I have been to see a maker of arm prostheses that sells to fitting workshops from a catalogue. It wants an adult left hand, medium size, driven by muscle signals, with a wrist under it. It plans 300 a year in this size and side.

**Use.** Each finger moves on its own. The thumb also swings from beside the index finger to face the fingers. An empty finger closes within 1 s. The hand opens round a 70 mm jar, pinches with 44 N and carries 2 kg in its grip. The grip must hold when the battery is dead. The wearer picks from six grips on the hand itself.

**Wrist.** The other hand sets it, without power. It turns endlessly, with a resistance that the fitter sets. It bends at least 30° each way in steps of 20° or less, and 2 kg in the hand must not shift it.

**Knocks and loads.** 450 N hangs from the closed hand. 350 N is hooked over any one finger close to its knuckle, open or bent. A gripped handle presses the palm with 200 N.

**Limits.** 205 mm long from coupling to fingertip, 80 mm across the palm without the thumb, and 520 g. Rated IP68, for washing up and rain. White outside, soft and grippy, with no separate glove.

**Fits.** The maker's short lamination ring takes a Ø32.6 mm coupling, latched by twenty 3 mm balls 5.4 mm above its lower face. Mounting depth is 11 mm, and the socket ends at Ø47 mm. A Ø10 mm coaxial connector with four contacts brings 7.4 V, 3 A at most, and two muscle signals.

**Cost.** Under €4,000 a hand to make. The maker has lathes, mills, presses, printers and a fitting room. It buys in castings, plastics tooling, sheet metal, springs, gears, heat treatment, plating and circuit boards.

**Design reasoning**

**What the loads ask of the joints**

A finger that bends in two places acts at the middle of its pad like a lever of about 48 mm (an estimate), so 44 N asks for 2.1 N m at the knuckle. Closing 90° in 1 s asks for 15 rpm. The wrist's worst case is 350 N on a finger, 103 mm above the bending axis: 36 N m. The grip must also stay shut without current.

**Where six motors go**

A 10 mm gearmotor, 28 mm long, fits inside a finger's first segment. Motors in the palm with cords to the fingers would need a brake on each cord and regular tensioning, and the palm already holds the board and the thumb's drive. So each finger carries its motor, in an 11.4 mm tube. The fingers stand about 17 mm apart and the palm comes to 71 mm.

A bevel pair at the knuckle is the simple way round the corner. At 3:1 it gives 0.26 × 3 × 0.9 = 0.7 N m, a third of the need, and a push turns it back. A worm gives 23:1 in the same room and locks.

**One drive for all six axes**

The worm has one start, module 0.5 and 6 mm pitch diameter. Its lead angle is atan(1.57 / 18.8) = 4.8°, below the friction angle of about 8°, so it is the brake. The cost is an efficiency of about 37 %.

- Rated: 0.087 × 23 × 0.37 = 0.74 N m.
- Peak: 0.26 × 23 × 0.37 = 2.2 N m.
- Speed: 405 / 23 = 17.6 rpm, or 90° in 0.85 s at the motor's idle speed.

The worm is hardened stainless 420. The wheel is a throated phosphor bronze sector that stays with the knuckle's base, and the motor travels round it. Only the thumb's swing motor stands still and turns its sector. Flanged bronze guides take the worm's thrust into the 7075 housing and keep it off the gearmotor. The hinge is a Ø3 mm pin in two bronze bushes.

The cost aim decides here: one drive means 1,800 equal worms and gearmotors a year instead of several small series.

**Bending the fingertip without a second motor**

From the end of its worm block to the back of its motor the drive is 40 mm long. The longest fingertip is 36.5 mm, so a second drive does not fit. Instead, two spring wires of 1.6 mm join the knuckle's base to the fingertip's fork. They cross the line between the two hinges, so the tip curls as the knuckle closes. Each carries about 250 N in a hard fist (an estimate). The net section of its eye is 0.66 mm², which gives 380 MPa. There is no sensor at this joint.

A 1 mm rubber pad under each finger's base lets it rock 2° before metal meets metal.

**A thumb with two axes**

The swing drive lies in the palm and turns a small platform through 90°. The thumb hinges on that platform and carries its own drive. It closes 60° and opens 18° past rest, which makes room for the jar. At a 64 mm lever the thumb presses 2.2 / 0.064 = 34 N. It cannot press 44 N itself, but its worm holds while the fingers press. The swing axis mainly positions the thumb and holds it sideways; it has the same 2.2 N m.

**A wrist that lets go when pulled**

A friction joint with two faces at 15 mm radius would need 36 / (2 × 0.15 × 0.015) = 8,000 N of clamping. So the lock is positive: two Ø2 mm pins, 11.5 mm from the axis, drop into notched sectors of hardened stainless. Each pin takes 36 / 0.0115 / 2 = 1,570 N, held on both sides of its sector, which is 250 MPa in shear. Five notches at 18° give ±36°.

A release button would keep the lock shut under any hanging load, but it needs one more moving part under the skin. Pulling the hand off its notches needs none, but isn't enough for the 450 N below. Two springs of about 10 N/mm each, set 2 mm, hold it down with 41 N. The hand with 2 kg pulls 25 N. The pins clear after 2.4 mm of lift, at about 90 N.

For rotation, a hub turns in the latching ring. An O-ring squeezes a bronze band onto the hub's collar, and two set screws add resistance at the fitting.

**The palm, from fingers to wrist**

One plate of 7075 carries everything, 4.7 mm thick behind most of the finger mounts, with two rails up to 10 mm beside the board's window. A casting would be cheaper, but cast aluminium yields at 200 to 250 MPa and the bent-finger case alone comes to about 250 MPa (an estimate). So it is milled.

Four fingers at 44 mm levers press a handle into the palm with 4 × 2.2 / 0.044 = 200 N. The front shell's face is therefore 3.2 mm thick and stands on three posts and two webbed bosses. Both shells are printed in ASA, which saves two injection tools at 300 a year. The front one is printed lying, so its layers run along the palm.

**Skin and water**

The covers are white silicone, pressed in simple moulds and stretched off their cores. They drain rather than seal, so each thing behind them must stand water alone. The motors are closed in their tubes by a shaft seal, a bonded cap and potting. Gears are stainless and bronze. Sealant closes the board's edge and covers the parts on its keys' side, and gel covers its plugs. The keypad is moulded TPU over six sealed switches.

**Current and cables**

Six motors at 0.7 A would draw 4.2 A, and the connector gives 3 A. The board limits their sum to 2 A: the digits close together at 0.3 A each and are then tightened one at a time, while the worms hold the others. Finger cables cross the knuckle beside the hinge, on its axis. The harness passes through the middle of the wrist's bending axis, between its two pivot pins, over a flare of 10 mm radius.

**Putting it together**

Each digit is built and tested alone. The lock goes onto the frame, then the fingers, swing drive, thumb, board and shells. The palm cover is drawn on over the fingers like a mitten, with the bare thumb led out through its socket; the thumb's covers follow. The base and coupling are screwed on from below, and the coaxial plug is soldered last. Service runs the other way: to open the palm, the thumb's pinned sleeve comes off first, then its bonded covers are peeled off, and the gel can be opened.

**Check against the brief**

The model doesn't yet have the wrist's catch, nor the thicker frame and front shell asked for below. All three hold up its release.

- Length 183 of 205 mm, palm 71 of 80 mm, mass about 460 of 520 g: met.
- Closing in 1 s: 0.85 s at idle speed, but the worm's friction and the skins' drag take part of that margin; to be tested.
- 70 mm jar: about 80 mm clear by estimate; to be tested.
- 44 N pinch: met. One finger presses about 46 N at the middle of its pad, but only about 35 N at its very tip. So the board's pinch grip always closes index and middle together and tightens them in turn to about 25 N each, 50 N at the tips, while the thumb's worm holds against them with 50 × 0.064 = 3.2 N m. Their full 2 × 35 = 70 N would bring 4.5 N m, nearly what the 350 N below puts on a finger's worm.
- 2 kg in the grip: met. At rated torque the fingers press 67 N, and 2 × 0.3 × 67 = 40 N of friction holds 20 N.
- Grip without power, six grips on the hand: met, with a 4.8° lead against about 8° of friction, and six keys.
- Each finger on its own, thumb beside or facing them: met, with six motors and 90° of swing.
- Wrist bending: met, ±36° in 18° steps, not shifted by 2 kg (41 N of spring against 25 N). Notch play of 0.1 mm at 11.5 mm lets the fingertips rattle about 1.4 mm.
- Wrist rotation: endless and adjustable; its roughly 1 N m is to be tested. With the forearm level and the hand bent 36°, a 70 mm jar of 2 kg lies about 74 mm off the turning axis and brings 20 × 0.074 = 1.5 N m, so the set screws must be tightened for it, and the test must show that they reach it.
- 450 N hanging: missed. The slide's stop carries it by estimate, but above about 90 N the wrist swings free. That is the price of having no button, and it is too high: someone holding on by a rail can fall. The slide needs a catch that the other hand presses through the closed bellows, and through the cuff too where a bent wrist draws it over them; its strength at 450 N and its room have to be worked out.
- 350 N on one finger: missed. A bent finger carries it by estimate, but the wrist lets go here too, because the pull runs along the hand; the same catch must hold it. On an open index or little finger the frame just reaches its 503 MPa yield at single points: missed there too. This load also puts 350 × 0.0133 / 0.00575 = 810 N on the sector's bronze teeth and beds in their flanks; whether the roots hold, and how much play stays, has to be worked out. The plate must be thicker at those points; by how much has to be worked out, within the 60 g still free.
- 200 N on the palm: not shown in its middle, where a small patch comes to 31 of 35 MPa by estimate. ASA creeps under a grip that the worms hold for long, and softens in warm water; the wall there has to be worked out for both. Missed on small patches lower down: the heel bears 190 N, and its corner by the little finger only 80 N. The front shell must be thicker in both places, as the swing motor lies where a post under that corner would stand. How thick is still open, because the harness runs close behind the heel.
- IP68: to be tested, at a depth and for a time that the maker has yet to name.
- Coupling, connector and supply: met, with Ø32.6 mm, twenty 3 mm balls 5.4 mm up, 8.7 of 11 mm deep, a Ø47 mm flange, a Ø10 mm plug with four contacts, and motors held to 2 of 3 A.
- White, soft outside without a glove: met where things are gripped. Missed at the fingertips' joints, where black forks and bright wires stay bare, and at the wrist's flange, which is white but hard. Will the maker accept that? A skin over the joints would cost closing force.
- €4,000: not costed; it needs quotes for the bought parts and hours for the milled ones before release. The shared drive, printed shells and pressed covers serve it.

design.py (build123d, millimetres) builds the pieces and their assembly, and ends with product, the parts list, where each made piece names the folder of its shop programs. Its other words: bodies: what moves as one, the first standing still; joins: how the copies of a body hold; joints: a tree, each at 0 in the pose drawn; after: joints that move first; holds_by: the pair that keeps a setting, or hand, or load; stops: copies that meet at the end of a range; loops: pins that close a linkage; couples: gears, screws, belts and cables; springs: their two ends; cables: drawn only; order: each copy with the way it comes from, and how far; show: about six seconds of the product at work; stands: false if it is held, hung or bolted down; mounted: what a wall, door or bench holds; bends: pressed aside as the other moves; part_of: the larger machine; yearly: how many are made in a year; spec: the ratings, loads, sizes and flows of such a product; drives: what moves each axis; tools: tool points with their payload. Part 1 of 3:

FILE: design.py
"""Myoelectric left hand, size M, on a short turning coupling with a pull-to-release flexion wrist.

z runs from the coupling to the fingertips, +x out of the palm, -y toward the thumb.
"""
import functools
import math
from bisect import bisect
from itertools import accumulate

from build123d import *


RING_D, RING_BORE, RING_Z, RING_TOP, WASHER_T = 32.6, 25, 1.05, 7.1, 1.55
RIM_D, RIM_H, RIM_NOTCHES, RIM_NOTCH_D, RIM_NOTCH_R = 32, 0.9, 12, 3.175, 17.1
COLLAR_D, COLLAR_H, COLLAR_PLAY = 28.6, 2.1, 0.05  # the ring bears here, not on the thin rim
BALL_D, BALL_COUNT, BALL_CIRCLE, BALL_Z, BALL_POCKET = 3, 20, 15.2, 5.4, 3.175
FLANGE_D, FLANGE_Z, FLANGE_TOP, FLANGE_EDGE = 47, 8.7, 15.7, 1.2
HUB_D, HUB_PILOT, HUB_PILOT_H = 22, 8, 1.5
PLUG_D, PLUG_BORE, PLUG_H, HARNESS_HOLE, HARNESS_WAY, HARNESS_D = 10, 10.05, 6, 5, 3.4, 2
BAND_D, BAND_GAP, BAND_SEAT, BAND_SEAT_D, BRAKE_Z, BRAKE_ANGLES = 24.9, 1.7, 0.2, 2.1, 3.6, (63, 117)
CORD, CORD_FITTED, WASHER_BORE = 1.5, 1.15, 25.8  # the O-ring that springs the band onto the collar
BAND_H = FLANGE_Z - CORD_FITTED - COLLAR_H
RECESS_X, RECESS_Y, RECESS_R, RECESS_Z, SUNK_D = 13.2, 16.5, 3.3, 12, 5.7
HUB_SCREWS = [(x, y) for x in (-7.4, 7.4) for y in (-4.4, 4.4)]

# ---- Flexion lock
FLEX_Z, FLEX_STEP, FLEX_STEPS = 20, 18, 2
FLEX_RANGE = FLEX_STEP * FLEX_STEPS
PULL, LOCK_R, LOCK_PIN, LOCK_PIN_HOLE, NOTCH_W, TOOTH_R, HORN_R = 2.6, 11.5, 2, 2.03, 2.1, 12.9, 14.3
LOCK_X, LOCK_Y, LOCK_T, LOCK_SCREW_X, LOCK_SCREW_DEPTH = 12.3, 8.9, 4, 10.3, 6.5
LOCK_MID = LOCK_Y + LOCK_T / 2
SECTOR_SCREWS = [(x * LOCK_SCREW_X, y * LOCK_MID) for y in (-1, 1) for x in (-1, 1)]
PIVOT_D, PIVOT_L, PIVOT_BUSH_D, PIVOT_BUSH_FLANGE, PIVOT_BUSH_T = 4, 14, 5.5, 9, 0.75
YOKE_X, YOKE_Y, YOKE_BLOCK_Y, LUG_Y, LUG_R, YOKE_CORNER = 11, 16, 8.6, 13, 4.6, 2
YOKE_Z, BRIDGE_Z, BRIDGE_TOP, PALM_Z = 25.5, 32.7, 35.7, 37
CROWN_Y, HORN_WAY, HORN_WAY_Z = 14.8, 6.1, 34.5
YOKE_SCREWS, YOKE_THREAD = [(x, y) for x in (-8.5, 6.3) for y in (-5.8, 5.8)], 6.2
CARRIER_X, CARRIER_Y, CARRIER_LOW, CARRIER_TOP = 8.6, 8.1, -3.2, 5.3
SADDLE_W, SADDLE_R, SADDLE_TOP = 3.175, 10, 3  # the harness's way flares from over the flexion axis downward
POST_X, POST_D, POST_HEAD, SPRING_SEAT, SPRING_POCKET = 6.2, 3.5, 7, 26.4, 7.3
POST_THREAD, POST_HEAD_H, POST_KEY, SOCKET_DEPTH = 5, 0.6, 2, 1.3
SPRING_D, SPRING_WIRE, SPRING_COILS, SPRING_FITTED, SPRING_FREE = 7, 1, 4, 9.8, 11.8

# ---- Worm drive, the same on all six axes
MODULE, TEETH, SHIFT, PRESSURE, WORM_PITCH_D, WORM_Z, BACKLASH = 0.5, 23, 0.5, 25, 6, (-2.5, 3.5), 0.04
MOTOR_X = -(MODULE * (TEETH + 2 * SHIFT) + WORM_PITCH_D) / 2
THICKER = 0.1  # the bronze teeth gain this from the steel thread
LEAD, HOB_R = math.pi * MODULE, WORM_PITCH_D / 2 + 1.25 * MODULE
SECTOR_R, THROAT, THROAT_R, SECTOR_W, RIM_FACE, SIDE_R, SECTOR_FLAT, THUMB_FLAT = 6.65, 6.45, 4, 5, 3.9, 5.25, 3, 5.4
SEAT_W, SEAT_BACK, SEAT_Z = 4, -4.4, -SECTOR_FLAT - 0.04  # the flat is bedded on its seat in retaining compound
MOTOR_D, MOTOR_Z, MOTOR_L, SHAFT_D, SHAFT_FLAT, SHAFT_TIP = 10, 6.5, 28, 3, 1, 2
SHAFT_STEP, SHAFT_FLAT_END, LEAD_IN = -2.3, 4.1, 0.25
TUBE_R, TUBE_Z, MOTOR_BORE, BLOCK_W, BLOCK_BACK, BLOCK_END = 5.7, 5.7, 10.05, 8.8, -13.1, -5.4
POCKET_W, SLOT_W, SLOT_FLOOR = 7.3, 5.15, -5.5
SLOT_STEPS = [(-6.1, -4, 0), (SLOT_FLOOR, -10, 5.8), (-3.6, -10, 6.2), (-3, -10, 6.9)]  # floor and ends: they follow the sector's tips, from the end wall to the motor's seat
KEEL_X, KEEL_END, KEEL_BLEND, THROAT_Z = -1.3, 17.3, 4.1, 9.75
CHIN, SWING_CHIN = (2.7, 3.6), (5.4, 2.6)  # the closing stops, 2 degrees past the range
LEAD_D, LEAD_SLOT, LEAD_OUT_Z, LEAD_Y = 1.8, 2.1, 26.5, 6.65
# The motor's lead leaves the tube in front, and goes round the keel to the side of the hinge
LEAD_WAY = [(-3.8, 0, 31.5), (-2.6, 0.4, 27.5), (-1.6, 2.6, 22), (-1, 5.4, 17), (-0.7, 5.55, 11)]
THUMB_LEAD_WAY = [*LEAD_WAY[:2], (-2.9, 3, 22.5), (-3.9, 5.4, 17), (-3.9, 5.45, 12)]
HINGE_D, HINGE_L, BOSS_R, BUSH_D, BUSH_L = 3, 12, 3.2, 4, 1.8
GUIDE_FLANGE, GUIDE_T, GUIDE_L, END_GUIDE_L, LID_L, LID_W, LID_T = 4.8, 0.5, 1.3, 2.3, 9.6, 8.7, 0.46
POCKET_Z = (WORM_Z[0] - GUIDE_T - 0.05, WORM_Z[1] + GUIDE_T + 0.05)  # the wall under it takes the worm's thrust when a digit is pushed from behind
CLEVIS_GAP, CLEVIS_W, CLEVIS_FLOOR, STOP_X, STOP_Z = 8.9, 11.4, -4.8, 0.9, -3.3
PRESS, RUN, WORM_PLAY, RELIEF = 0.02, 0.04, 0.1, 1.1
BUSH_PLAY, GUIDE_PLAY = 0.05, 0.07  # each 0.02 less once it is pressed in

# ---- Fingers: knuckle y, knuckle z, fan angle, length from the middle joint to the tip
KNUCKLE_X, FIRST_L, FIRST_TILT, TIP_BEND = 3.5, 43.5, 8.7, 26.3
FINGERS = {"index": (-20, 107, -3, 33), "middle": (-2.8, 109.5, 0, 36.5), "ring": (14.3, 104, 1.5, 33), "little": (31.4, 96.5, 6, 23)}
KNUCKLE_RANGE, MIDDLE_RANGE = 90, 89
LINK_ROOT, LINK_TIP = (-3, 5.75), (3, 5.8)  # the link's bores, from the knuckle and from the middle joint
WIRE_D, WIRE_BOW, BOW_R, ROOT_Y, TIP_Y = 1.6, 4, 20, 6.8, 5.6  # the wires lean in from the base to the fork
EYE_T, EYE_W, EYE_HOLE, EYE_END, EYE_L, EYE_TAPER = 0.4 * WIRE_D, 1.96 * WIRE_D, 2.1, 2, 4.2, 1.2 * WIRE_D  # the wire's ends are pressed flat and pierced
LINK_CHEEK_R, LINK_BOSS_Y, EYE_GAP, EYE_SLOT, EYE_SWEEP = 1.8, 6.35, 0.9, 1.2, 2.7
LINK_PIN_D, LINK_PIN_HEAD, LINK_PIN_HEAD_H, FORK_PIN_L, FORK_PIN_HOLE = 2, 3.4, 0.5, 13, 2.05
LINK_PIN_L = LINK_BOSS_Y + EYE_GAP - CLEVIS_GAP / 2
TANG_BACK, TANG_T, TANG_END, TANG_SCREWS, PAD_L, PAD_T = -7.65, 4.2, -22.4, (-13.4, -19.4), 11.8, 1
HEEL, SPACER_D, SPACER_FLANGE, SPACER_T = (-8.2, -9.4), 3.58, 5.6, 0.5
SPACER_HOLE, SPACER_ROCK, SPACER_SEAT = 3.62, 0.3, 0.8  # close across the finger, a short slot along it
NOSE_R, FORK_W, FORK_GAP, FORK_TOP, FORK_ROOF, FORK_FRONT, FORK_BACK = 3.1, 14, 11.6, 10.2, 6.8, 4.5, -6.1
FORK_LUG_R, FORK_LUG_Y, LUG_HOLLOW, BROW_Z = 2, 3.3, 2.5, 7.8
FORK_PIN_SEAT, FORK_PIN_WAY = TIP_Y + EYE_SLOT / 2, 2.2  # the lugs carry the pin, and the far cheek only lets it in
TONGUE = (0.8, 4.8, 6, 1.5)  # middle, depth, width, corner
NAIL_ROOT, NAIL_W = 19.5, 5.6
TONGUE_TOP, TONGUE_TIP = 29.5, 2.3  # the tongue thins under the nail
PIVOT_HEAD_D, PIVOT_HEAD_H, PIVOT_RIM, PIVOT_SHOULDER, PIVOT_THREAD, PIVOT_SEAT, PIVOT_KEY = 5, 0.7, 0.5, 3, 4, 4.3, 1.5
SLEEVE_PIN, TIP_PIN = (-2.6, 15.3), (1.4, 13.4)
LINK_CHANNEL, LINK_WAY_Z = (-7.4, -2.9), 4.4
SEAM = [(-18, 11.6), (-8, 12.3), (-2, 11.1), (1.8, 8.5), (3.7, 5.5), (5.3, 1.5)]  # round the knuckle
SEAM_GAP, FLAP_W, FLAP_X, FLAP_END, FLAP_FOLD, WINDOW_END, HOOD_W = 0.9, 7.4, (3.35, 4.2), -2.9, 6, -4.8, 8.6
LINE_W, LINE_DEPTH = 0.3, 0.2  # the fine lines in the skins

# ---- Thumb
SWING_AT, THUMB_OFFSET = (8, -14.25, 48), (0.7, -12.15, 1.7)
THUMB_LEAN, THUMB_OPEN, THUMB_WIDER, SWING_RANGE, THUMB_RANGE = 28, 17, 18, 90, 60
THUMB_SEAM, THUMB_CORE_END, NAIL_Z, NAIL_EDGE, NAIL_SUNK, NAIL_FOLD = 11.3, 64, 59.5, -10, 0.4, 0.4
WEB, ROOT_CAP_FRONT, DOME_AT = (-7.5, -5.5), -3.2, (-1, 0, -0.2)
NICK_X, NICK_W, NICK_DEPTH = -8.3, 2.6, 4  # a notch in each side of the cap, where the seam meets the dome
LOBE_AT, LOBE_R = (1.8, -5.2, 0.8), 10.6  # the dome's second lobe, over the swing hinge
PILLAR_X, PILLAR_Z = 0.3, (-7.4, -5.7)  # the thumb's opening stop
SWING_END, EAR_T, EAR_Y, EAR_SCREWS = 35.6, 5, 8.2, (11, 26.5)
SWING_CAP_L, SWING_CAP_T = 1, 0.7
SOCKET, SOCKET_R = ((7.2, -23.7, 49.7), (14.6, -15.1, 49.7)), 13.8

FRAME_BACK, FRAME_RIB, FRAME_WEB, FRAME_SEAT, FRAME_FACE, FRAME_RAIL = -12, -10.9, -9.7, -6.7, -5, -2
FOOT_TOP, SEAT_TOP, CROSSBAR, WEB_Z, WINDOW_TOP, WINDOW_W, RELIEF_W = 42, 59.6, 61, 65, 82, 34, 23.4
FOOT_X, FOOT_Y, FOOT_BLEND, RIM_W, REBATE_Z = 10, (-12, 15.5), 2.38, 1.1, (60, 82.6)
SEAT_Y, FRAME_LAND, LAND_TOP = -9.5, -5.8, 55  # on the thumb's side of the seat the plate is sunk only for the swing drive's worm block
BAY_W, BAY_TOP = 17, 86.2  # the window runs on past the radio's antenna
RAILS, RAIL_FOOT = {-1: (SEAT_TOP, 83.4), 1: (SEAT_TOP, 73)}, 62.2  # they carry the fingers' moment past the window
PANEL_Y, BOARD_W, BOARD_T, BOARD_R, BOARD_Z, BOARD_ZERO = 0.7, 35, 1, 2, (42.5, 86.7), 63.75
RADIO_AT, RADIO_SIZE, BEAD = (0, 13), (10, 16, 2.7), 0.8
COAT_W, COATS = 25, [(70.5, 1.8), (76, 1), (80, 0.5)]  # the sealant on the keys' side of the board: up to which z, and how thick
BULK_AT, BULK_SIZE, FET_AT, FET_SIZE = [(3.6, -19.2), (8.6, -19.2)], (3.2, 1.6, 1.6), (5.9, -1), (1.3, 2.9, 1.3)  # the two 1206 capacitors and the SOT-23 under it
BOARD_SCREWS = [(PANEL_Y + y, z) for y in (-14.7, 14.7) for z in (45.5, 57)]
BOARD_POSTS = [(PANEL_Y + y, 74.5) for y in (-14.7, 14.7)]  # they back the board while the plugs are pushed in
SHELL_SCREWS = [(FRAME_RAIL, -20.4, 74), (FRAME_RAIL, 23, 62.5)]
SHELL_POSTS, SHELL_POST_W, SHELL_POST_L = [(FRAME_FACE, -10.8, 86), (FRAME_FACE, 20.5, 77.6), (FOOT_X, 4.6, 38.5)], 3.8, 7  # they take the grip's push on the palm into the frame
SHELL_HOLE, BOARD_HOLE, BUZZER_AT = 6.4, 4.8, (24.5, 69.8)
PLUGS = {"index": (-11.2, 16.2), "middle": (-11.2, 9.65), "thumb": (-11.2, 3.1), "swing": (11.2, 16.2), "ring": (11.2, 9.65), "little": (11.2, 3.1), "supply": (0, 0.4), "buzzer": (11.2, -2.15)}  # from the board's zero
ESD_AT, FLYBACK_AT, DIODE_SIZE = [(-1.6, 5.2), (1.6, 5.2)], (PLUGS["buzzer"][0], PLUGS["buzzer"][1] + 2.2), (1.3, 0.9, 1.2)  # the SOD-523 diodes under the sealant
LEAD_PITCH, PLUG_SIZE, LATCH_SIZE, PLUG_TOP, GEL_TOP = 3.6, (9, 3.4), (5.4, 3.4), 3, 6.5
COVER_WALL, SHELL_WALL, SHELL_SPLIT = 1.6, 1.2, -5
PALM_WALL, BOSS_WEB = 3.2, 5  # the front shell's face, which things are gripped against, and the webs from its bosses to its sides

# ---- Control panel on the back of the hand
PANEL_X, PANEL_Z, PANEL_TILT, PANEL_T = -20.3, 59, 8.8, 1.5
PANEL_H, PANEL_LOW, PANEL_HIGH, ARCH_TOP = 26.6, 19.2, 23.8, 84.5
KEYS = [(side * y, z) for y, z in ((4.1, -9.5), (5.4, 0), (6.7, 9.2)) for side in (-1, 1)]
KEY_ROWS = [(-14, -5.2, 1.8), (-4.4, 4.2, 3), (5, 14, 4.2)]  # each key's outline: z from, z to, and where it ends toward the middle
KEY_BORDER, KEY_LINE, PANEL_GAP = 0.7, 0.4, 0.6
SWITCH_H, SWITCH_SIZE, KEY_GAP, KEY_WELL, KEY_SKIN = 1.9, (4.2, 2.8), 0.3, 6.2, 0.55  # the switch is the sealed C&K KMR6, with 0.25 of travel

# ---- Skins. Each row: z, back x, front x, y from, y to, fullness of the back, fullness of the front
PALM = [(37.2, -19, 15.5, -20.3, 21.3, 3, 3.4), (38.6, -21.3, 17.4, -22.2, 23.2, 3, 3.4), (42, -22.6, 18.3, -23.4, 24.8, 3, 3.4), (48, -22, 17.6, -24.7, 27.4, 3.2, 3.6),
        (59, -20.3, 14.2, -26.7, 32, 3.7, 4.2), (72, -18, 11.4, -27.9, 36, 4.6, 5.5), (85, -15.8, 8.8, -28.5, 38.8, 6, 11), (96, -14.9, 7.9, -28.7, 40.2, 8, 17),
        (108, -14.9, 7.8, -28.9, 41, 10, 20), (123, -14.9, 7.8, -29.2, 41.6, 11, 20)]
HOOD_DROP, VALLEY_BACK, VALLEY_FRONT = 4.4, 6.6, 1.2
CUFF = [(15, -20.5, 20.5, -22.6, 22.6, 3, 3), (24, -20.5, 20.5, -24.2, 24.2, 3, 3), (31, -20.6, 20.6, -24.8, 24.8, 3, 3), (34.5, -20.2, 20.2, -24.4, 24.4, 3, 3),
        (36.3, -19.2, 19.2, -23.4, 23.4, 3, 3), (PALM_Z, -17.4, 17.4, -21.6, 21.6, 3, 3)]
CUFF_WALL, CUFF_TIP = 1.4, 4
FOLDS = [(19, 20.6, FLANGE_TOP, FLANGE_TOP), (19, 20.7, 16.2, 17.6), (18.2, 20.6, 16.7, 19.3), (15.6, 20, 17.2, 20.4), (16.2, 20.3, 17.8, 21.9), (15.5, 20.1, 18.4, 23),
         (16.9, 20.6, 19.2, 24), (16.9, 20.7, 20.5, 26.2), (15.6, 20.3, 23, 28.2), (16.2, 21.2, 27, 30.6), (14.8, 21.8, 31.5, 33.5), (13.8, 21.8, BRIDGE_TOP, BRIDGE_TOP)]  # half depth, half width, z at the side, z in front
BELLOWS_WALL, BELLOWS_LIP, PANEL_LINE_Y, PANEL_LINE_Z = 1.1, 1, 9.5, 18.3
SLEEVE = [(2, -15.5, 3.9, -8.1, 8.1, 2.6, 4.5), (13, -15.6, 2.4, -8.1, 8.1, 2.6, 4.5), (23, -15.8, 0.9, -8.1, 8.1, 2.6, 4.5), (32, -16, -1.5, -8.1, 8.1, 2.6, 4.5),
          (39, -15.7, -2.2, -7.8, 7.8, 2.4, 4.5), (44, -15, -3, -6.3, 6.3, 2.5, 3), (47.5, -13.7, -4.3, -5.4, 5.4, 2.5, 2.6), (49.3, -11.8, -6, -3.8, 3.8, 2.4, 2.4), (49.8, -10, -7.6, -1.6, 1.6, 2.2, 2.2)]
TIP = [(10.3, -5.7, 5.4, -6.9, 6.9, 2.4, 3.6), (14, -4.9, 6.1, -6.7, 6.7, 2.4, 3), (18, -3.9, 7, -6.5, 6.5, 2.4, 2.6), (22, -2.9, 7.5, -6.3, 6.3, 2.4, 2.4),
       (26, -1.6, 7.3, -5.8, 5.8, 2.5, 2.3), (30, -0.1, 5.8, -4.6, 4.6, 2.5, 2.2), (32.3, 0.9, 3.8, -2.8, 2.8, 2.2, 2.2), (33, 1.7, 2.7, -1, 1, 2, 2)]
APRON, APRON_W = (7.2, -6.2, 5.2, -7, 7, 2.4, 5), 9.4
THUMB = [(THUMB_SEAM + 0.2, -17, 0.7, -7.7, 7.7, 2.4, 2.8), (22, -17, 0.3, -7.7, 7.7, 2.4, 2.6), (36, -17.2, -1.2, -8, 8, 2.4, 2.4), (48, -17.6, -1.2, -8.6, 8.6, 2.4, 2.3),
         (58, -16.4, -0.9, -8.7, 8.7, 2.5, 2.2), (67, -14.2, -1.7, -8, 8, 2.6, 2.2), (72.5, -12.2, -3.8, -5.6, 5.6, 2.4, 2.1), (74.7, -10.3, -6, -2.8, 2.8, 2.1, 2.1), (75.1, -9, -7.4, -1.1, 1.1, 2, 2)]
ROOT_CAP = [(-3.4, -14.3, -1, -6.5, 6.5, 3.4, 2.8), (-1.5, -15.3, 0, -7.1, 7.1, 2.8, 2.8), (2.5, -16.6, 0.4, -7.6, 7.6, 2.4, 2.8), (THUMB_SEAM - 0.2, -17, 0.6, -7.7, 7.7, 2.4, 2.8)]
DOME = [(-16.8, -2.9, 0.1, -1.9, 1.1, 2, 2), (-15.6, -7, 4.2, -6, 5.2, 2, 2), (-12.4, -11.2, 8.4, -10.2, 9.4, 2, 2), (-8, -13.7, 10.9, -12.7, 11.9, 2, 2), (-3.7, -14.5, 11.7, -13.5, 12.7, 2, 2),
        (4, -12.9, 11, -13.4, 11.2, 2.1, 2.1), (9, -11.2, 10.4, -12.5, 8, 2.5, 2.5), (13, -9.4, 9.2, -10.4, 3, 2.7, 2.7), (15.6, -6.6, 6.6, -8, -1.2, 2.4, 2.4), (16.7, -2.4, 2.4, -5.7, -3.3, 2, 2)]

BASE = (Align.CENTER, Align.CENTER, Align.MIN)
HANG = (Align.CENTER, Align.CENTER, Align.MAX)
CUT, KEEP = Mode.SUBTRACT, Mode.INTERSECT


# ---- Sketch and loft helpers
def turned(point, degrees):
    """An (x, z) point after a turn about y."""
    c, s = math.cos(math.radians(degrees)), math.sin(math.radians(degrees))
    return point[0] * c + point[1] * s, point[1] * c - point[0] * s


def belt(*wheels):
    """The face inside a belt laid anticlockwise round (x, y, radius); a negative radius is hollow, none is a corner."""
    wheels = [(Vector(w[0], w[1]), w[2] if len(w) > 2 else 0) for w in wheels]
    runs = []
    for (a, ra), (b, rb) in zip(wheels, wheels[1:] + wheels[:1]):
        angle = math.atan2((b - a).Y, (b - a).X) - math.acos((ra - rb) / (b - a).length)
        out = Vector(math.cos(angle), math.sin(angle))
        runs.append((a + out * ra, b + out * rb))
    edges = []
    for (p, q), (r, _) in zip(runs, runs[1:] + runs[:1]):
        edges.append(Edge.make_line(p, q))
        if (r - q).length > 1e-6:
            edges.append(Edge.make_tangent_arc(q, q - p, r))
    return Face(Wire(edges))


def across(profile, width, y=0.0):
    """A side profile (x, z), extruded along y about its middle."""
    return Solid.extrude(Plane.XZ.offset(-y - width / 2) * profile, (0, -width, 0))


def through(profile, x0, x1):
    """A front profile (y, z), extruded along x."""
    return Solid.extrude(Plane.YZ.offset(x0) * profile, (x1 - x0, 0, 0))


def upward(profile, z0, z1):
    """A plan (x, y), extruded along z."""
    return Solid.extrude(Plane.XY.offset(z0) * profile, (0, 0, z1 - z0))


def slab(u0, u1, v0, v1, r=0.0):
    """A rectangle by its sides, with corners of radius r."""
    return belt((u1 - r, v0 + r, r), (u1 - r, v1 - r, r), (u0 + r, v1 - r, r), (u0 + r, v0 + r, r))


def rod(d, start, way, length):
    return Solid.make_cylinder(d / 2, length, Plane(origin=start, z_dir=way))


def cross_hole(d, at, length=40):
    return rod(d, (at[0], -length / 2, at[1]), (0, 1, 0), length)


def mouth(d, at, way, lead=LEAD_IN):
    """The lead-in chamfer of a hole that goes in from a point."""
    return Solid.make_cone(d / 2 + lead, 0, d / 2 + lead, Plane(origin=at, z_dir=way))


def spun(*points):
    """The solid that an (r, z) outline gives round z."""
    return Solid.revolve(Face(Wire.make_polygon([(r, 0, z) for r, z in points])), 360, Axis.Z)


def eased(rows, count):
    """Rows at even steps on curves that pass through the given ones without overshoot."""
    steps = [math.hypot(b[0] - a[0], max(abs(v - u) for u, v in zip(a[1:5], b[1:5]))) for a, b in zip(rows, rows[1:])]
    rates = [[(v - u) / h for u, v in zip(a, b)] for a, b, h in zip(rows, rows[1:], steps)]
    slopes = [rates[0], *([2 * p * q / (p + q) if p * q > 0 else 0 for p, q in zip(a, b)] for a, b in zip(rates, rates[1:])), rates[-1]]
    out = []
    for i in range(count):
        s, k = i * sum(steps) / (count - 1), 0
        while k < len(steps) - 1 and s > steps[k]:
            s, k = s - steps[k], k + 1
        t, h = s / steps[k], steps[k]
        out.append([(1 + 2 * t) * (1 - t) ** 2 * a + t * (1 - t) ** 2 * h * p + t * t * (3 - 2 * t) * b + t * t * (t - 1) * h * q for a, b, p, q in zip(rows[k], rows[k + 1], slopes[k], slopes[k + 1])])
    return out


def girth(row, count, roundness=None):
    """Evenly spaced points round one row's section."""
    z, x0, x1, y0, y1, back, front = row
    fine = []
    for k in range(721):
        c, s = math.cos(math.radians(k / 2)), math.sin(math.radians(k / 2))
        n = front if c > 0 else back
        u, v = math.copysign(round(abs(c), 12) ** (2 / (roundness or n)), c), math.copysign(round(abs(s), 12) ** (2 / n), s)
        fine.append(Vector((x0 + x1 + (x1 - x0) * u) / 2, (y0 + y1 + (y1 - y0) * v) / 2, z))
    run = [0, *accumulate((b - a).length for a, b in zip(fine, fine[1:]))]
    spots = [(bisect(run, s := run[-1] * k / count) - 1, s) for k in range(count)]
    return [fine[i] + (fine[i + 1] - fine[i]) * ((s - run[i]) / (run[i + 1] - run[i])) for i, s in spots]


def lofted(sections):
    return Solid.make_loft([Wire([Edge.make_spline(points, periodic=True, parameters=list(range(len(points) + 1)))]) for points in sections])


def inset(rows, wall):
    return [(z, x0 + wall, x1 - wall, y0 + wall, y1 - wall, back, front) for z, x0, x1, y0, y1, back, front in rows]


def skin(rows, count=18, points=24):
    return lofted([girth(row, points) for row in eased(rows, count)])


def capsule(radius):
    """The room that the thumb dome swings in."""
    a, b = map(Vector, SOCKET)
    length = (b - a).length
    half = Face(Wire([Edge.make_tangent_arc((0, 0, -radius), (1, 0, 0), (radius, 0, 0)), Edge.make_line((radius, 0, 0), (radius, 0, length)),
                      Edge.make_tangent_arc((radius, 0, length), (0, 0, 1), (0, 0, length + radius)), Edge.make_line((0, 0, length + radius), (0, 0, -radius))]))
    return Plane(origin=a, x_dir=(0, 0, 1), z_dir=b - a) * Solid.revolve(half, 360, Axis.Z)


# ---- Where the joints are
def knuckle(name):
    y, z, fan, _ = FINGERS[name]
    return Pos(KNUCKLE_X, y, z) * Rot(-fan, 0, 0)


def first(name):
    return knuckle(name) * Rot(0, FIRST_TILT, 0)


def tip(name):
    return first(name) * Pos(MOTOR_X, 0, FIRST_L) * Rot(0, TIP_BEND, 0)


PLATFORM = Pos(*SWING_AT)
SWING = PLATFORM * Rot(-90, 0, 0)
THUMB_CLEVIS = Pos(*THUMB_OFFSET) * Rot(0, THUMB_LEAN, 0) * Rot(0, 0, 90)  # on the platform
THUMB_BASE = PLATFORM * THUMB_CLEVIS
THUMB_FIRST = THUMB_BASE * Rot(0, -THUMB_OPEN, 0)
PANEL = Pos(PANEL_X, PANEL_Y, PANEL_Z) * Rot(0, PANEL_TILT, 0)
LINK_END = turned([a + b for a, b in zip((MOTOR_X, FIRST_L), turned(LINK_TIP, TIP_BEND))], FIRST_TILT)
LINK_L = math.dist(LINK_ROOT, LINK_END)
LINK_SPAN, LINK_LEAN = math.hypot(LINK_L, ROOT_Y - TIP_Y), math.degrees(math.atan2(ROOT_Y - TIP_Y, LINK_L))
LINK_ANGLE = math.degrees(math.atan2(LINK_END[0] - LINK_ROOT[0], LINK_END[1] - LINK_ROOT[1]))


# ---- Coupling
def make_coupling_ring():
    with BuildPart() as ring:
        r, bore, z = RING_D / 2, RING_BORE / 2, RING_Z
        step, seat = COLLAR_D / 2 + 0.1, COLLAR_H + COLLAR_PLAY
        add(spun((step, z), (r - 0.2, z), (r, z + 0.2), (r, RING_TOP), (bore + 0.3, RING_TOP), (bore, RING_TOP - 0.3), (bore, seat + 0.3), (bore + 0.3, seat), (step, seat)))
        with Locations((0, 0, BALL_Z)), PolarLocations(BALL_CIRCLE, BALL_COUNT):  # each pocket breaks out as a window narrower than its ball
            Cylinder(BALL_POCKET / 2, 4, align=BASE, mode=CUT)
            Sphere(BALL_POCKET / 2, mode=CUT)
        for angle in BRAKE_ANGLES:  # M2 set screws that set the turning resistance
            add(rod(2, (0, 0, BRAKE_Z), (math.cos(math.radians(angle)), math.sin(math.radians(angle)), 0), 20), mode=CUT)
    return ring.part


def make_thrust_washer():
    with BuildPart() as washer:
        Cylinder(RING_D / 2, WASHER_T, align=BASE)
        Cylinder(WASHER_BORE / 2, 6, mode=CUT)
    return washer.part


def make_friction_band():
    with BuildPart() as band:
        Cylinder(BAND_D / 2, BAND_H, align=BASE)
        Cylinder((HUB_D - PRESS) / 2, 20, mode=CUT)
        add(upward(slab(-BAND_GAP / 2, BAND_GAP / 2, -20, 0), -1, 10), mode=CUT)
        for angle in BRAKE_ANGLES:  # the set screws enter these seats, and key the band to the ring
            add(radial(angle, BAND_D / 2 - BAND_SEAT, BRAKE_Z - COLLAR_H) * spun((0, -0.3 * BAND_SEAT_D), (BAND_SEAT_D / 2, 0), (BAND_SEAT_D / 2, 2), (0, 2)), mode=CUT)
    return band.part


def make_rotation_hub():
    with BuildPart() as hub:
        r, pilot, top, collar = HUB_D / 2, HUB_PILOT / 2 - RUN / 2, FLANGE_Z + HUB_PILOT_H, COLLAR_D / 2
        add(spun((PLUG_BORE / 2 + 0.3, 0), (RIM_D / 2 - 0.2, 0), (RIM_D / 2, 0.2), (RIM_D / 2, RIM_H), (collar, RIM_H), (collar, COLLAR_H - 0.2), (collar - 0.2, COLLAR_H), (r, COLLAR_H),
                 (r, FLANGE_Z - 0.3), (r - 0.3, FLANGE_Z), (pilot, FLANGE_Z), (pilot, top - 0.3), (pilot - 0.3, top), (HARNESS_HOLE / 2, top), (HARNESS_HOLE / 2, PLUG_H), (PLUG_BORE / 2, PLUG_H), (PLUG_BORE / 2, 0.3)))
        with PolarLocations(RIM_NOTCH_R, RIM_NOTCHES, 180 / RIM_NOTCHES):
            Cylinder(RIM_NOTCH_D / 2, 2 * COLLAR_H, mode=CUT)
        with Locations(Plane(origin=(0, 0, 0), z_dir=(0, 0, -1), x_dir=(1, 0, 0))), Locations(*HUB_SCREWS):
            CounterSinkHole(1.35, SUNK_D / 2, counter_sink_angle=90)
    return hub.part


def recess(grow=0.0):
    return slab(-RECESS_X - grow, RECESS_X + grow, -RECESS_Y - grow, RECESS_Y + grow, RECESS_R + grow)


def make_wrist_base():
    with BuildPart() as base:
        r, pilot = FLANGE_D / 2, HUB_PILOT / 2
        add(spun((pilot + 0.3, FLANGE_Z), (r - 0.3, FLANGE_Z), (r, FLANGE_Z + 0.3), (r, FLANGE_TOP), (pilot, FLANGE_TOP), (pilot, FLANGE_Z + 0.3)))
        fillet(base.edges().filter_by(GeomType.CIRCLE).group_by(Axis.Z)[-1].sort_by(SortBy.RADIUS)[-1], FLANGE_EDGE)
        add(upward(recess(), RECESS_Z, FLANGE_TOP), mode=CUT)
        with Locations(*HUB_SCREWS):  # M2.5
            Cylinder(1.25, 30, mode=CUT)
        with Locations(Plane(origin=(0, 0, FLANGE_Z), z_dir=(0, 0, -1), x_dir=(1, 0, 0))), Locations(*SECTOR_SCREWS):
            CounterSinkHole(1.35, SUNK_D / 2, counter_sink_angle=90)
    return base.part


# ---- Flexion lock
def make_lock_sector():  # the origin is on the flexion axis
    with BuildPart() as sector:
        foot = RECESS_Z - FLEX_Z
        with BuildSketch(Plane.XZ) as side:
            Circle(HORN_R)
            add(belt((0, 0), turned((0, 30), FLEX_RANGE), turned((0, 30), -FLEX_RANGE)), mode=CUT)
            add(slab(-20, 20, -20, 0), mode=CUT)
            Circle(TOOTH_R)
            add(slab(-LOCK_X, LOCK_X, foot, 0))
            add(slab(-LOCK_X, LOCK_X, foot, 20), mode=KEEP)
            with PolarLocations(LOCK_R + 3, 2 * FLEX_STEPS + 1, 90 - FLEX_RANGE, 2 * FLEX_RANGE, endpoint=True):
                SlotCenterToCenter(6, NOTCH_W, mode=CUT)
            Circle(PIVOT_BUSH_D / 2, mode=CUT)
        extrude(amount=LOCK_T / 2, both=True)
        with Locations((-LOCK_SCREW_X, 0, foot), (LOCK_SCREW_X, 0, foot)):  # M2.5
            Cylinder(1.25, LOCK_SCREW_DEPTH, align=BASE, mode=CUT)
    return sector.part


def make_yoke():
    with BuildPart() as yoke:
        add(upward(slab(-YOKE_X, YOKE_X, -YOKE_BLOCK_Y, YOKE_BLOCK_Y), YOKE_Z, BRIDGE_TOP))
        add(upward(slab(-YOKE_X, YOKE_X, -CROWN_Y, CROWN_Y, YOKE_CORNER), BRIDGE_TOP, PALM_Z))
        add(upward(slab(-YOKE_X, YOKE_X, -YOKE_Y, YOKE_Y), BRIDGE_Z, BRIDGE_TOP))
        lug = belt((0, FLEX_Z - PULL, LUG_R), (YOKE_X, BRIDGE_Z), (-YOKE_X, BRIDGE_Z))
        slot = belt((0, FLEX_Z - PULL, PIVOT_D / 2 + RUN), (0, FLEX_Z, PIVOT_D / 2 + RUN))
        for side in (-1, 1):
            add(across(lug, YOKE_Y - LUG_Y, side * (YOKE_Y + LUG_Y) / 2))
            way, r = side * (LUG_Y + YOKE_BLOCK_Y) / 2, (LUG_Y - YOKE_BLOCK_Y) / 2
            add(upward(belt((-HORN_WAY, way, r), (HORN_WAY, way, r)), BRIDGE_Z, HORN_WAY_Z), mode=CUT)  # the sector's horns pass here
            add(rod(LOCK_PIN_HOLE, (0, side * YOKE_Y, FLEX_Z + LOCK_R), (0, -side, 0), YOKE_Y), mode=CUT)
        add(across(slot, 40), mode=CUT)
        add(upward(slab(-YOKE_X, YOKE_X, -YOKE_Y, YOKE_Y, YOKE_CORNER), 0, PALM_Z), mode=KEEP)
        with Locations((-POST_X, 0, SPRING_SEAT), (POST_X, 0, SPRING_SEAT)):
            Cylinder(SPRING_POCKET / 2, 12, align=BASE, mode=CUT)
            Cylinder(POST_D / 2 + 0.05, 4, mode=CUT)
        with Locations(*[(x, y, YOKE_Z) for x, y in YOKE_SCREWS]):
            Cylinder(1.35, 12, align=BASE, mode=CUT)
        with Locations((0, 0, YOKE_Z)):  # the harness
            Cylinder(HARNESS_WAY / 2, 12, align=BASE, mode=CUT)
    return yoke.part


def saddle():
    """One side of the flare that the harness bends over as the wrist flexes."""
    r = SADDLE_W / 2
    with BuildPart() as flare:
        add(Solid.revolve(Pos(0, 0, SADDLE_TOP) * belt((0, 0, r), (-SADDLE_R, r), (-SADDLE_R, -r)), 45, Axis((SADDLE_R + r, 0, SADDLE_TOP), (0, -1, 0))))
        add(upward(slab(0, SADDLE_R, -SADDLE_W, SADDLE_W), CARRIER_LOW - 1, SADDLE_TOP), mode=KEEP)
    return flare.part


def make_spring_carrier():  # the origin is on the flexion axis
    with BuildPart() as carrier:
        x, y, arm, hub = CARRIER_X, CARRIER_Y, 2.9, 3.6
        add(upward(belt((x, -arm), (x, arm), (hub + 2, arm + 2, -2), (hub, y), (-hub, y), (-hub - 2, arm + 2, -2), (-x, arm), (-x, -arm), (-hub - 2, -arm - 2, -2), (-hub, -y), (hub, -y), (hub + 2, -arm - 2, -2)), CARRIER_LOW, CARRIER_TOP))
        add(cross_hole(PIVOT_D - PRESS, (0, 0)), mode=CUT)
        for side in (-1, 1):
            add(mouth(PIVOT_D - PRESS, (0, side * y, 0), (0, -side, 0)), mode=CUT)
        Cylinder(HARNESS_WAY / 2, 20, mode=CUT)
        add([saddle(), Rot(0, 0, 180) * saddle()], mode=CUT)
        with Locations((-POST_X, 0), (POST_X, 0)):  # M2.5
            Cylinder(1.25, 20, mode=CUT)
    return carrier.part


POST_Z = FLEX_Z + CARRIER_TOP
POST_L = SPRING_SEAT + SPRING_FITTED - POST_Z


def hex_socket(key, top):
    """A broached socket, with room for the chips under it."""
    with BuildPart() as socket:
        with BuildSketch(Plane.XY.offset(top)):
            RegularPolygon(key / 2, 6, major_radius=False)
        extrude(amount=-SOCKET_DEPTH)
        with Locations((0, 0, top - SOCKET_DEPTH)):
            Cylinder(key / 2, 0.5, align=HANG)
    return socket.part


def make_spring_post():
    with BuildPart() as post:
        r, head, top, end = POST_D / 2, POST_HEAD / 2, POST_L + POST_HEAD_H, -POST_THREAD
        add(spun((0, end), (0.95, end), (1.25, end + 0.3), (1.25, -RELIEF), (0.95, -RELIEF), (0.95, 0), (r, 0), (r, POST_L), (head, POST_L), (head, top - 0.2), (head - 0.2, top), (0, top)))
        add(hex_socket(POST_KEY, top), mode=CUT)
    return post.part


def make_lock_spring():
    with BuildPart() as spring:
        Cylinder(SPRING_D / 2, SPRING_FITTED, align=BASE)
        Cylinder(SPRING_D / 2 - SPRING_WIRE, 30, mode=CUT)
    return spring.part


def panel_lines(z0, z1, front=30):
    return [upward(slab(-30, front, side * PANEL_LINE_Y - LINE_W / 2, side * PANEL_LINE_Y + LINE_W / 2), z0, z1) for side in (-1, 1)]


@functools.cache
def cuff_outer():
    with BuildPart() as body:
        add(skin(CUFF, 14, 32))
        with BuildPart(mode=CUT):
            add(panel_lines(FLEX_Z, PALM_Z - 0.4, 0))  # on the back only
            add(skin(inset(CUFF, LINE_DEPTH), 14, 32), mode=CUT)
    return body.part


def cuff_inner():
    return skin(inset([(14, *CUFF[0][1:]), *CUFF[1:3], (34, *CUFF[3][1:]), (BRIDGE_TOP, *CUFF[4][1:])], CUFF_WALL), 10, 32)


def cuff_skirt():
    """The cuff's lower edge lies on the flange at each end of the flexion."""
    reach = 30
    rise = FLEX_Z - CUFF_TIP / math.cos(math.radians(FLEX_RANGE)) + reach * math.tan(math.radians(FLEX_RANGE))
    return across(belt((0, FLEX_Z + CUFF_TIP / 2, 1.4 * CUFF_TIP), (reach, rise), (reach, 50), (-reach, 50), (-reach, rise)), 70)


def yoke_window():
    return upward(slab(-YOKE_X, YOKE_X, -CROWN_Y, CROWN_Y, YOKE_CORNER), 30, 40)


def make_wrist_cuff():
    with BuildPart() as cuff:
        add(cuff_outer())
        add(cuff_inner(), mode=CUT)
        add(cuff_skirt(), mode=KEEP)
        add(yoke_window(), mode=CUT)
    return cuff.part


def folds(wall=0.0):
    """The bellows' folds fan out from the flexion axis."""
    sections = []
    for depth, width, low, high, *_ in eased([(*fold, 0) for fold in FOLDS], 34):
        a, b, full = depth - wall, width - wall, 2.7 + max(low - 27, 0) / 14
        sections.append([Vector(p.X, p.Y, low + (high - low) * (math.hypot(p.X / a, 0.25) - 0.25) / 0.78) for p in girth((0, -a, a, -b, b, full, full), 32)])
    if wall:
        sections = [[p - Vector(0, 0, 0.8) for p in sections[0]], *sections, [p + Vector(0, 0, 0.8) for p in sections[-1]]]
    return lofted(sections)


@functools.cache
def bellows_outer():
    with BuildPart() as body:
        add(folds())
        with BuildPart(mode=CUT):
            add(panel_lines(PANEL_LINE_Z, BRIDGE_Z))
            add(upward(slab(-30, 30, -PANEL_LINE_Y, PANEL_LINE_Y), PANEL_LINE_Z, PANEL_LINE_Z + LINE_W))
            add(folds(LINE_DEPTH), mode=CUT)
    return body.part


@functools.cache
def bellows_room():
    """It leaves a flat lip at each end, which is bonded to the base and to the cuff's roof."""
    with BuildPart() as room:
        add(folds(BELLOWS_WALL))
        add(upward(slab(-30, 30, -30, 30), FLANGE_TOP + BELLOWS_LIP, BRIDGE_TOP - BELLOWS_LIP), mode=KEEP)
        add(upward(recess(0.6), FLANGE_TOP - 1, FLANGE_TOP + BELLOWS_LIP + 0.2))
        add(upward(slab(-YOKE_X - 0.3, YOKE_X + 0.3, -YOKE_Y - 0.3, YOKE_Y + 0.3, YOKE_CORNER + 0.3), BRIDGE_Z, BRIDGE_TOP + 1))
    return room.part


def make_wrist_bellows():
    with BuildPart() as bellows:
        add(bellows_outer())
        add(bellows_room(), mode=CUT)
    return bellows.part


# ---- Worm drive
def nose(grow=0.0):
    """What stays of the tube round the middle joint: the fork's lugs and the links' eyes swing into the hollow under it."""
    x, z = turned(LINK_TIP, TIP_BEND + MIDDLE_RANGE)
    return belt((4, -10), (4, 30), (MOTOR_X + 6.2, FIRST_L - 8.8 + grow), (MOTOR_X + x, FIRST_L + z, grow - LUG_HOLLOW), (MOTOR_X, FIRST_L, NOSE_R + grow), (MOTOR_X - 6.2, FIRST_L - 2.5 + grow), (MOTOR_X - 6.2, -10))


def lead_slot(top):
    """It is open at the tube's end, so that the motor goes in with its lead."""
    return through(belt((0, LEAD_OUT_Z, LEAD_SLOT / 2), (0, top, LEAD_SLOT / 2)), MOTOR_X + 4.4, 0)


def drive_body(top, chin):
    """Worm block, hinge boss, keel and motor tube, with the seats of the drive."""
    with BuildPart() as body:
        half = BLOCK_W / 2
        side = belt((0, 0, BOSS_R), chin, (KEEL_X + 4, THROAT_Z, -4), (KEEL_X, KEEL_END), (MOTOR_X, KEEL_END), (MOTOR_X, TUBE_Z), (BLOCK_BACK, TUBE_Z), (BLOCK_BACK + 1.2, BLOCK_END + 1.2, 1.2), (-4.6, BLOCK_END))
        add(across(side, BLOCK_W))
        add(rod(2 * TUBE_R, (MOTOR_X, 0, TUBE_Z), (0, 0, 1), top - TUBE_Z))
        blend = MOTOR_X + math.sqrt((TUBE_R + KEEL_BLEND) ** 2 - (half + KEEL_BLEND) ** 2)
        with BuildSketch(Plane.XY.offset(TUBE_Z)):
            add(belt((MOTOR_X, 0), (blend, -half - KEEL_BLEND), (blend, half + KEEL_BLEND)))
            with Locations((blend, -half - KEEL_BLEND), (blend, half + KEEL_BLEND)):
                Circle(KEEL_BLEND, mode=CUT)
        extrude(amount=KEEL_END - TUBE_Z)
        add(rod(MOTOR_BORE, (MOTOR_X, 0, MOTOR_Z), (0, 0, 1), 50), mode=CUT)
        add(rod(BUSH_D, (MOTOR_X, 0, -10), (0, 0, 1), 20), mode=CUT)
        add(mouth(BUSH_D, (MOTOR_X, 0, MOTOR_Z), (0, 0, -1), 0.15), mode=CUT)  # for the seal
        add(through(slab(-POCKET_W / 2, POCKET_W / 2, *POCKET_Z, 1.25), -16, SLOT_FLOOR + 0.3), mode=CUT)
        for floor, *ends in SLOT_STEPS:
            add(through(slab(-SLOT_W / 2, SLOT_W / 2, *ends, 1.05), floor, 8), mode=CUT)
        add(lead_slot(top + 2), mode=CUT)
        add(cross_hole(BUSH_D, (0, 0)), mode=CUT)
    return body.part


def make_drive_housing():
    with BuildPart() as housing:
        add(drive_body(FIRST_L + NOSE_R + 1, CHIN))
        for side in (-1, 1):  # the base's link bosses pass here
            add(across(belt((-6.3, TUBE_Z - 0.1), (-3, TUBE_Z - 0.1), (-3, TUBE_Z + 3.8)), 2, side * (BLOCK_W / 2 + 1)), mode=CUT)
        add(across(nose(), 20), mode=KEEP)
        add(cross_hole(PIVOT_SHOULDER, (MOTOR_X, FIRST_L)), mode=CUT)
        add(cross_hole(1, SLEEVE_PIN), mode=CUT)
    return housing.part


def make_swing_housing():
    with BuildPart() as housing:
        add(drive_body(SWING_END, SWING_CHIN))
        add(mouth(MOTOR_BORE, (MOTOR_X, 0, SWING_END), (0, 0, -1)), mode=CUT)
        back = MOTOR_X - TUBE_R
        with BuildSketch(Plane.XY.offset(TUBE_Z)):  # the foot that lies on the frame
            add(belt((back, -EAR_Y - 2.8), (back + EAR_T, -EAR_Y - 2.8), (back + EAR_T, -TUBE_R), (MOTOR_X, -TUBE_R), (MOTOR_X - 2, 5.3), (back, 3.4)))
            with Locations((MOTOR_X, 0)):
                Circle(MOTOR_BORE / 2 + 0.3, mode=CUT)
        extrude(amount=SWING_END - TUBE_Z)
        for z in EAR_SCREWS:
            add(rod(2.7, (back, -EAR_Y, z), (1, 0, 0), EAR_T), mode=CUT)
    return housing.part


def d_section(d, flat):
    with BuildSketch() as section:
        Circle(d / 2)
        add(slab(flat, d, -d, d), mode=CUT)
    return section.face()


GROOVE_FLOOR = LEAD / 2 + THICKER + BACKLASH - 2.5 * MODULE * math.tan(math.radians(PRESSURE))

def make_worm():  # single start, right hand
    with BuildPart() as worm:
        r, root, (low, end) = WORM_PITCH_D / 2 + MODULE, WORM_PITCH_D / 2 - 1.25 * MODULE, WORM_Z
        add(spun((0, low), (r - 0.5, low), (r, low + 0.5), (r, end - 0.5), (r - 0.5, end), (0, end)))
        gap = GROOVE_FLOOR / 2 + (r + 0.2 - root) * math.tan(math.radians(PRESSURE))
        section = Face(Wire.make_polygon([(root, 0, -GROOVE_FLOOR / 2), (r + 0.2, 0, -gap), (r + 0.2, 0, gap), (root, 0, GROOVE_FLOOR / 2)]))
        groove = Solid.sweep(section, Wire([Edge.make_helix(LEAD, LEAD, root)]), is_frenet=True)
        for turn in range(-3, 3):
            add(Pos(0, 0, (turn + 0.5) * LEAD) * groove, mode=CUT)
        add(upward(d_section(SHAFT_D + WORM_PLAY, SHAFT_FLAT + WORM_PLAY / 2), -5, 5), mode=CUT)
        add(mouth(SHAFT_D + WORM_PLAY, (0, 0, end), (0, 0, -1), 0.1), mode=CUT)
    return worm.part


def flank_angle(q, y, side):
    """How far round a gap's flank lies, q from the wheel's axis and y from its middle plane: the most that the hob's thread sweeps as the two turn together."""
    tip, nearest, angles = math.sqrt(HOB_R ** 2 - y * y), -MOTOR_X - q, []
    for x in (tip + (nearest - tip) * (k / 80) ** 2 for k in range(81)):
        half = (LEAD + BACKLASH) / 4 - THICKER / 2 - (math.hypot(x, y) - WORM_PITCH_D / 2) * math.tan(math.radians(PRESSURE))
        thread, chord = half + side * LEAD * math.atan2(y, x) / math.tau, math.sqrt(max(q * q - (MOTOR_X + x) ** 2, 0))
        angles += [math.asin(z / q) + (thread - z) / (MODULE * TEETH / 2) for z in (-chord, chord)]
    return side * math.degrees(max(angles))


def gap_section(y):
    """A section of the gap that lies on -x."""
    root = -MOTOR_X - math.sqrt(HOB_R ** 2 - y * y)
    radii = [root + (SECTOR_R + 0.15 - root) * (k / 7) ** 1.5 for k in range(8)]
    a, b = ([Vector(-q, 0, y).rotate(Axis.Z, flank_angle(q, y, side)) for q in radii] for side in (-1, 1))
    return Wire([Edge.make_spline(a, parameters=list(range(8))), Edge.make_line(a[-1], b[-1]), Edge.make_spline(b[::-1], parameters=list(range(8))), Edge.make_line(b[0], a[0])])


def worm_sector(flat):
    """A throated bronze wheel with two flats. Its flanks wrap the worm and bear along lines; it is run in with its worm and packed with waterproof grease."""
    with BuildPart() as sector:
        end, rim = SECTOR_W / 2, RIM_FACE / 2
        add(spun((0, -end), (SIDE_R, -end), (SECTOR_R, -rim), (SECTOR_R, rim), (SIDE_R, end), (0, end)))
        Torus(THROAT + THROAT_R, THROAT_R, mode=CUT)
        add(upward(slab(-10, SECTOR_FLAT, -10, flat), -5, 5), mode=KEEP)
        gap = Solid.make_loft([gap_section(end * k / 5) for k in range(-5, 6)])
        for k in range(-7, 9):  # the flats have taken the other teeth
            add(Rot(0, 0, k * 360 / TEETH) * gap, mode=CUT)
        Cylinder((HINGE_D + PRESS) / 2, 10, mode=CUT)
    return sector.part


def make_worm_sector():
    return worm_sector(SECTOR_FLAT)


def make_thumb_sector():  # it keeps the teeth that the thumb opens on
    return worm_sector(THUMB_FLAT)


def worm_guide(bore, length):
    with BuildPart() as guide:
        r, inner = (BUSH_D + PRESS) / 2, (bore + GUIDE_PLAY) / 2
        add(spun((inner, 0.15 - length), (inner + 0.15, -length), (r - 0.15, -length), (r, 0.3 - length), (r, 0), (GUIDE_FLANGE / 2, 0), (GUIDE_FLANGE / 2, GUIDE_T), (inner, GUIDE_T)))
    return guide.part


def make_motor_guide():
    return worm_guide(SHAFT_D, GUIDE_L)


def make_end_guide():
    return worm_guide(SHAFT_TIP, END_GUIDE_L)


def make_hinge_bush():
    with BuildPart() as bush:
        r, inner = (BUSH_D + PRESS) / 2, (HINGE_D + BUSH_PLAY) / 2
        add(spun((inner, 0), (r - 0.15, 0), (r, 0.3), (r, BUSH_L - 0.3), (r - 0.15, BUSH_L), (inner, BUSH_L)))
    return bush.part


def make_worm_lid():
    with BuildPart() as lid:
        with BuildSketch():
            RectangleRounded(LID_L, LID_W, 1)
        extrude(amount=LID_T)
    return lid.part


def make_swing_cap():
    with BuildPart() as cap:
        r, depth = MOTOR_D / 2, SWING_CAP_L
        add(spun((0, -depth), (r - 0.2, -depth), (r, 0.3 - depth), (r, 0), (TUBE_R - 0.1, 0), (TUBE_R - 0.1, SWING_CAP_T), (0, SWING_CAP_T)))
    return cap.part


# ---- Fingers
def make_finger_base():  # it rocks 2 degrees on its pad; then the heel meets the frame
    with BuildPart() as base:
        front, r = TANG_BACK + TANG_T, (CLEVIS_GAP - SEAT_W) / 4
        add(across(belt((0, 0, BOSS_R), (*LINK_ROOT, LINK_CHEEK_R), (HEEL[0], CLEVIS_FLOOR), HEEL, (TANG_BACK - 1.7, HEEL[1] - 1.4, -1.7), (TANG_BACK, TANG_END), (front, TANG_END),
                        (front + 1.7, -9.3, -1.7), (1.2, -7.2), (BOSS_R, CLEVIS_FLOOR)), CLEVIS_W))
        add(cross_hole(2 * LINK_CHEEK_R, LINK_ROOT, 2 * LINK_BOSS_Y))  # the link pins stand in these bosses
        add(across(slab(-12, 12, STOP_Z, 12), CLEVIS_GAP), mode=CUT)  # the housing's chin stops on this floor, and its block on the lower one
        add(across(slab(-12, SEAT_BACK, CLEVIS_FLOOR, 0), CLEVIS_GAP), mode=CUT)
        for side in (-1, 1):
            add(upward(belt((-12, side * (SEAT_W / 2 + r), r), (STOP_X - r, side * (SEAT_W / 2 + r), r)), CLEVIS_FLOOR, 0), mode=CUT)
        add(upward(slab(SEAT_BACK, BOSS_R, -SEAT_W / 2, SEAT_W / 2), CLEVIS_FLOOR, SEAT_Z))  # the sector's seat
        add(cross_hole(HINGE_D - PRESS, (0, 0)), mode=CUT)
        add(cross_hole(LINK_PIN_D, LINK_ROOT), mode=CUT)
        for z in TANG_SCREWS:
            add(through(belt((0, z - SPACER_ROCK / 2, SPACER_HOLE / 2), (0, z + SPACER_ROCK / 2, SPACER_HOLE / 2)), TANG_BACK, front), mode=CUT)
    return base.part


def make_finger_pad():  # the elastic mount under each finger, squeezed 15 %
    with BuildPart() as pad:
        with BuildSketch():
            RectangleRounded(PAD_L, CLEVIS_W, 1)
            with GridLocations(TANG_SCREWS[0] - TANG_SCREWS[1], 0, 2, 1):
                Circle(SPACER_HOLE / 2, mode=CUT)
        extrude(amount=PAD_T)
    return pad.part


MOUNT_X = FRAME_FACE - KNUCKLE_X
SPACER_L = TANG_BACK + TANG_T - MOUNT_X + SPACER_SEAT


def make_finger_spacer():  # the screw clamps this in its seat in the frame, and the base floats under its flange
    with BuildPart() as spacer:
        r, flange, top = SPACER_D / 2, SPACER_FLANGE / 2, SPACER_L + SPACER_T
        add(spun((1.3, 0), (r - 0.1, 0), (r, 0.2), (r, SPACER_L), (flange, SPACER_L), (flange, top), (1.3, top)))
    return spacer.part


CAP_Z = MOTOR_Z + MOTOR_L + 0.05


def make_end_cap():
    with BuildPart() as cap:
        add(rod(MOTOR_D, (MOTOR_X, 0, CAP_Z), (0, 0, 1), 14))
        add(across(nose(), 20), mode=KEEP)
        add(cross_hole(2, (MOTOR_X, FIRST_L)), mode=CUT)  # M2
        for side in (-1, 1):
            add(rod(PIVOT_SHOULDER, (MOTOR_X, side * PIVOT_SEAT, FIRST_L), (0, side, 0), 2), mode=CUT)
    return cap.part


def stretched(z, length):
    """Where a height of the index finger's tip lies on a tip of another length."""
    root = TIP[0][0]
    return root + (z - root) * (length - root) / (TIP[-1][0] - root)


def tongue(length, start):
    """The fork's core in the fingertip: it backs the pad to a few millimetres short of the tip's end."""
    x, depth, width, corner = TONGUE
    back, front, top = x - depth / 2, x + depth / 2, round(stretched(TONGUE_TOP, length), 1)
    with BuildPart() as core:
        add(upward(slab(back, front, -width / 2, width / 2, corner), start, top))
        add(across(belt((back, stretched(NAIL_ROOT, length)), (front - TONGUE_TIP, top), (back, top)), 10), mode=CUT)
    return core.part


def finger_fork(length):
    with BuildPart() as fork:
        inner, brow = FORK_LUG_Y, (FORK_FRONT + FORK_LUG_R, BROW_Z, -FORK_LUG_R)  # the lug ends under the fingertip's apron
        add(across(belt((0, 0, NOSE_R), (3.95, 2.45, -1.25), (*LINK_TIP, FORK_LUG_R), brow, (FORK_FRONT, FORK_TOP), (FORK_BACK, FORK_TOP)), FORK_W))
        add(upward(belt((6, -FORK_W / 2), (6, FORK_W / 2), (FORK_BACK + 4.5, FORK_W / 2 - 4.5, 4.5), (FORK_BACK + 4.5, 4.5 - FORK_W / 2, 4.5)), -5, FORK_TOP), mode=KEEP)
        lug_x, lug_z, gap = LINK_TIP[0] - FORK_LUG_R, LINK_TIP[1] - FORK_LUG_R, FORK_GAP / 2
        add(upward(slab(-10, 10, -gap, gap), -5, lug_z), mode=CUT)
        add(upward(belt((-10, -gap), (lug_x - 1.05, 1.05 - gap, 1.05), (lug_x, -inner), (10, -inner), (10, inner), (lug_x, inner), (lug_x - 1.05, gap - 1.05, 1.05), (-10, gap)), 0, FORK_ROOF), mode=CUT)
        for side in (-1, 1):  # the links' eyes swing in these slots
            add(through(belt(*[(side * TIP_Y, LINK_TIP[1] + way * EYE_SWEEP, EYE_SLOT / 2) for way in (-1, 1)]), LINK_TIP[0] - EYE_SWEEP, 6), mode=CUT)
        add(tongue(length, FORK_TOP))
        add(cross_hole(PIVOT_SHOULDER, (0, 0)), mode=CUT)
        add(rod(FORK_PIN_HOLE, (LINK_TIP[0], -FORK_PIN_SEAT, LINK_TIP[1]), (0, 1, 0), FORK_W), mode=CUT)  # the near cheek stops the pin
        add(rod(FORK_PIN_WAY, (LINK_TIP[0], TIP_Y, LINK_TIP[1]), (0, 1, 0), FORK_W), mode=CUT)
        add(cross_hole(1, TIP_PIN), mode=CUT)
    return fork.part


def make_fork():
    return finger_fork(FINGERS["index"][3])


def make_long_fork():
    return finger_fork(FINGERS["middle"][3])


def make_short_fork():
    return finger_fork(FINGERS["little"][3])


PIVOT_GRIP = FORK_W / 2 + 0.05 - PIVOT_SEAT


def make_pivot_screw():
    with BuildPart() as screw:
        r, head, end = (PIVOT_SHOULDER - RUN) / 2, PIVOT_HEAD_D / 2, -PIVOT_GRIP - PIVOT_THREAD
        add(spun((0, end), (0.7, end), (1, end + 0.3), (1, -PIVOT_GRIP - RELIEF), (0.75, -PIVOT_GRIP - RELIEF), (0.75, -PIVOT_GRIP), (r - 0.15, -PIVOT_GRIP), (r, 0.3 - PIVOT_GRIP), (r, 0), (head, 0), (head, PIVOT_HEAD_H), (0, PIVOT_HEAD_H)))
        fillet(screw.edges().filter_by(GeomType.CIRCLE).sort_by(Axis.Z)[-1], PIVOT_RIM)
        add(hex_socket(PIVOT_KEY, PIVOT_HEAD_H), mode=CUT)
    return screw.part


def make_link_pin():  # it is pressed in until it is flush inside the cheek; the link turns under its head
    with BuildPart() as pin:
        r, head, end = (LINK_PIN_D + PRESS) / 2, LINK_PIN_HEAD / 2, -LINK_PIN_L
        add(spun((0, end), (r - 0.1, end), (r, end + 0.2), (r, 0), (head, 0), (head, LINK_PIN_HEAD_H), (0, LINK_PIN_HEAD_H)))
    return pin.part
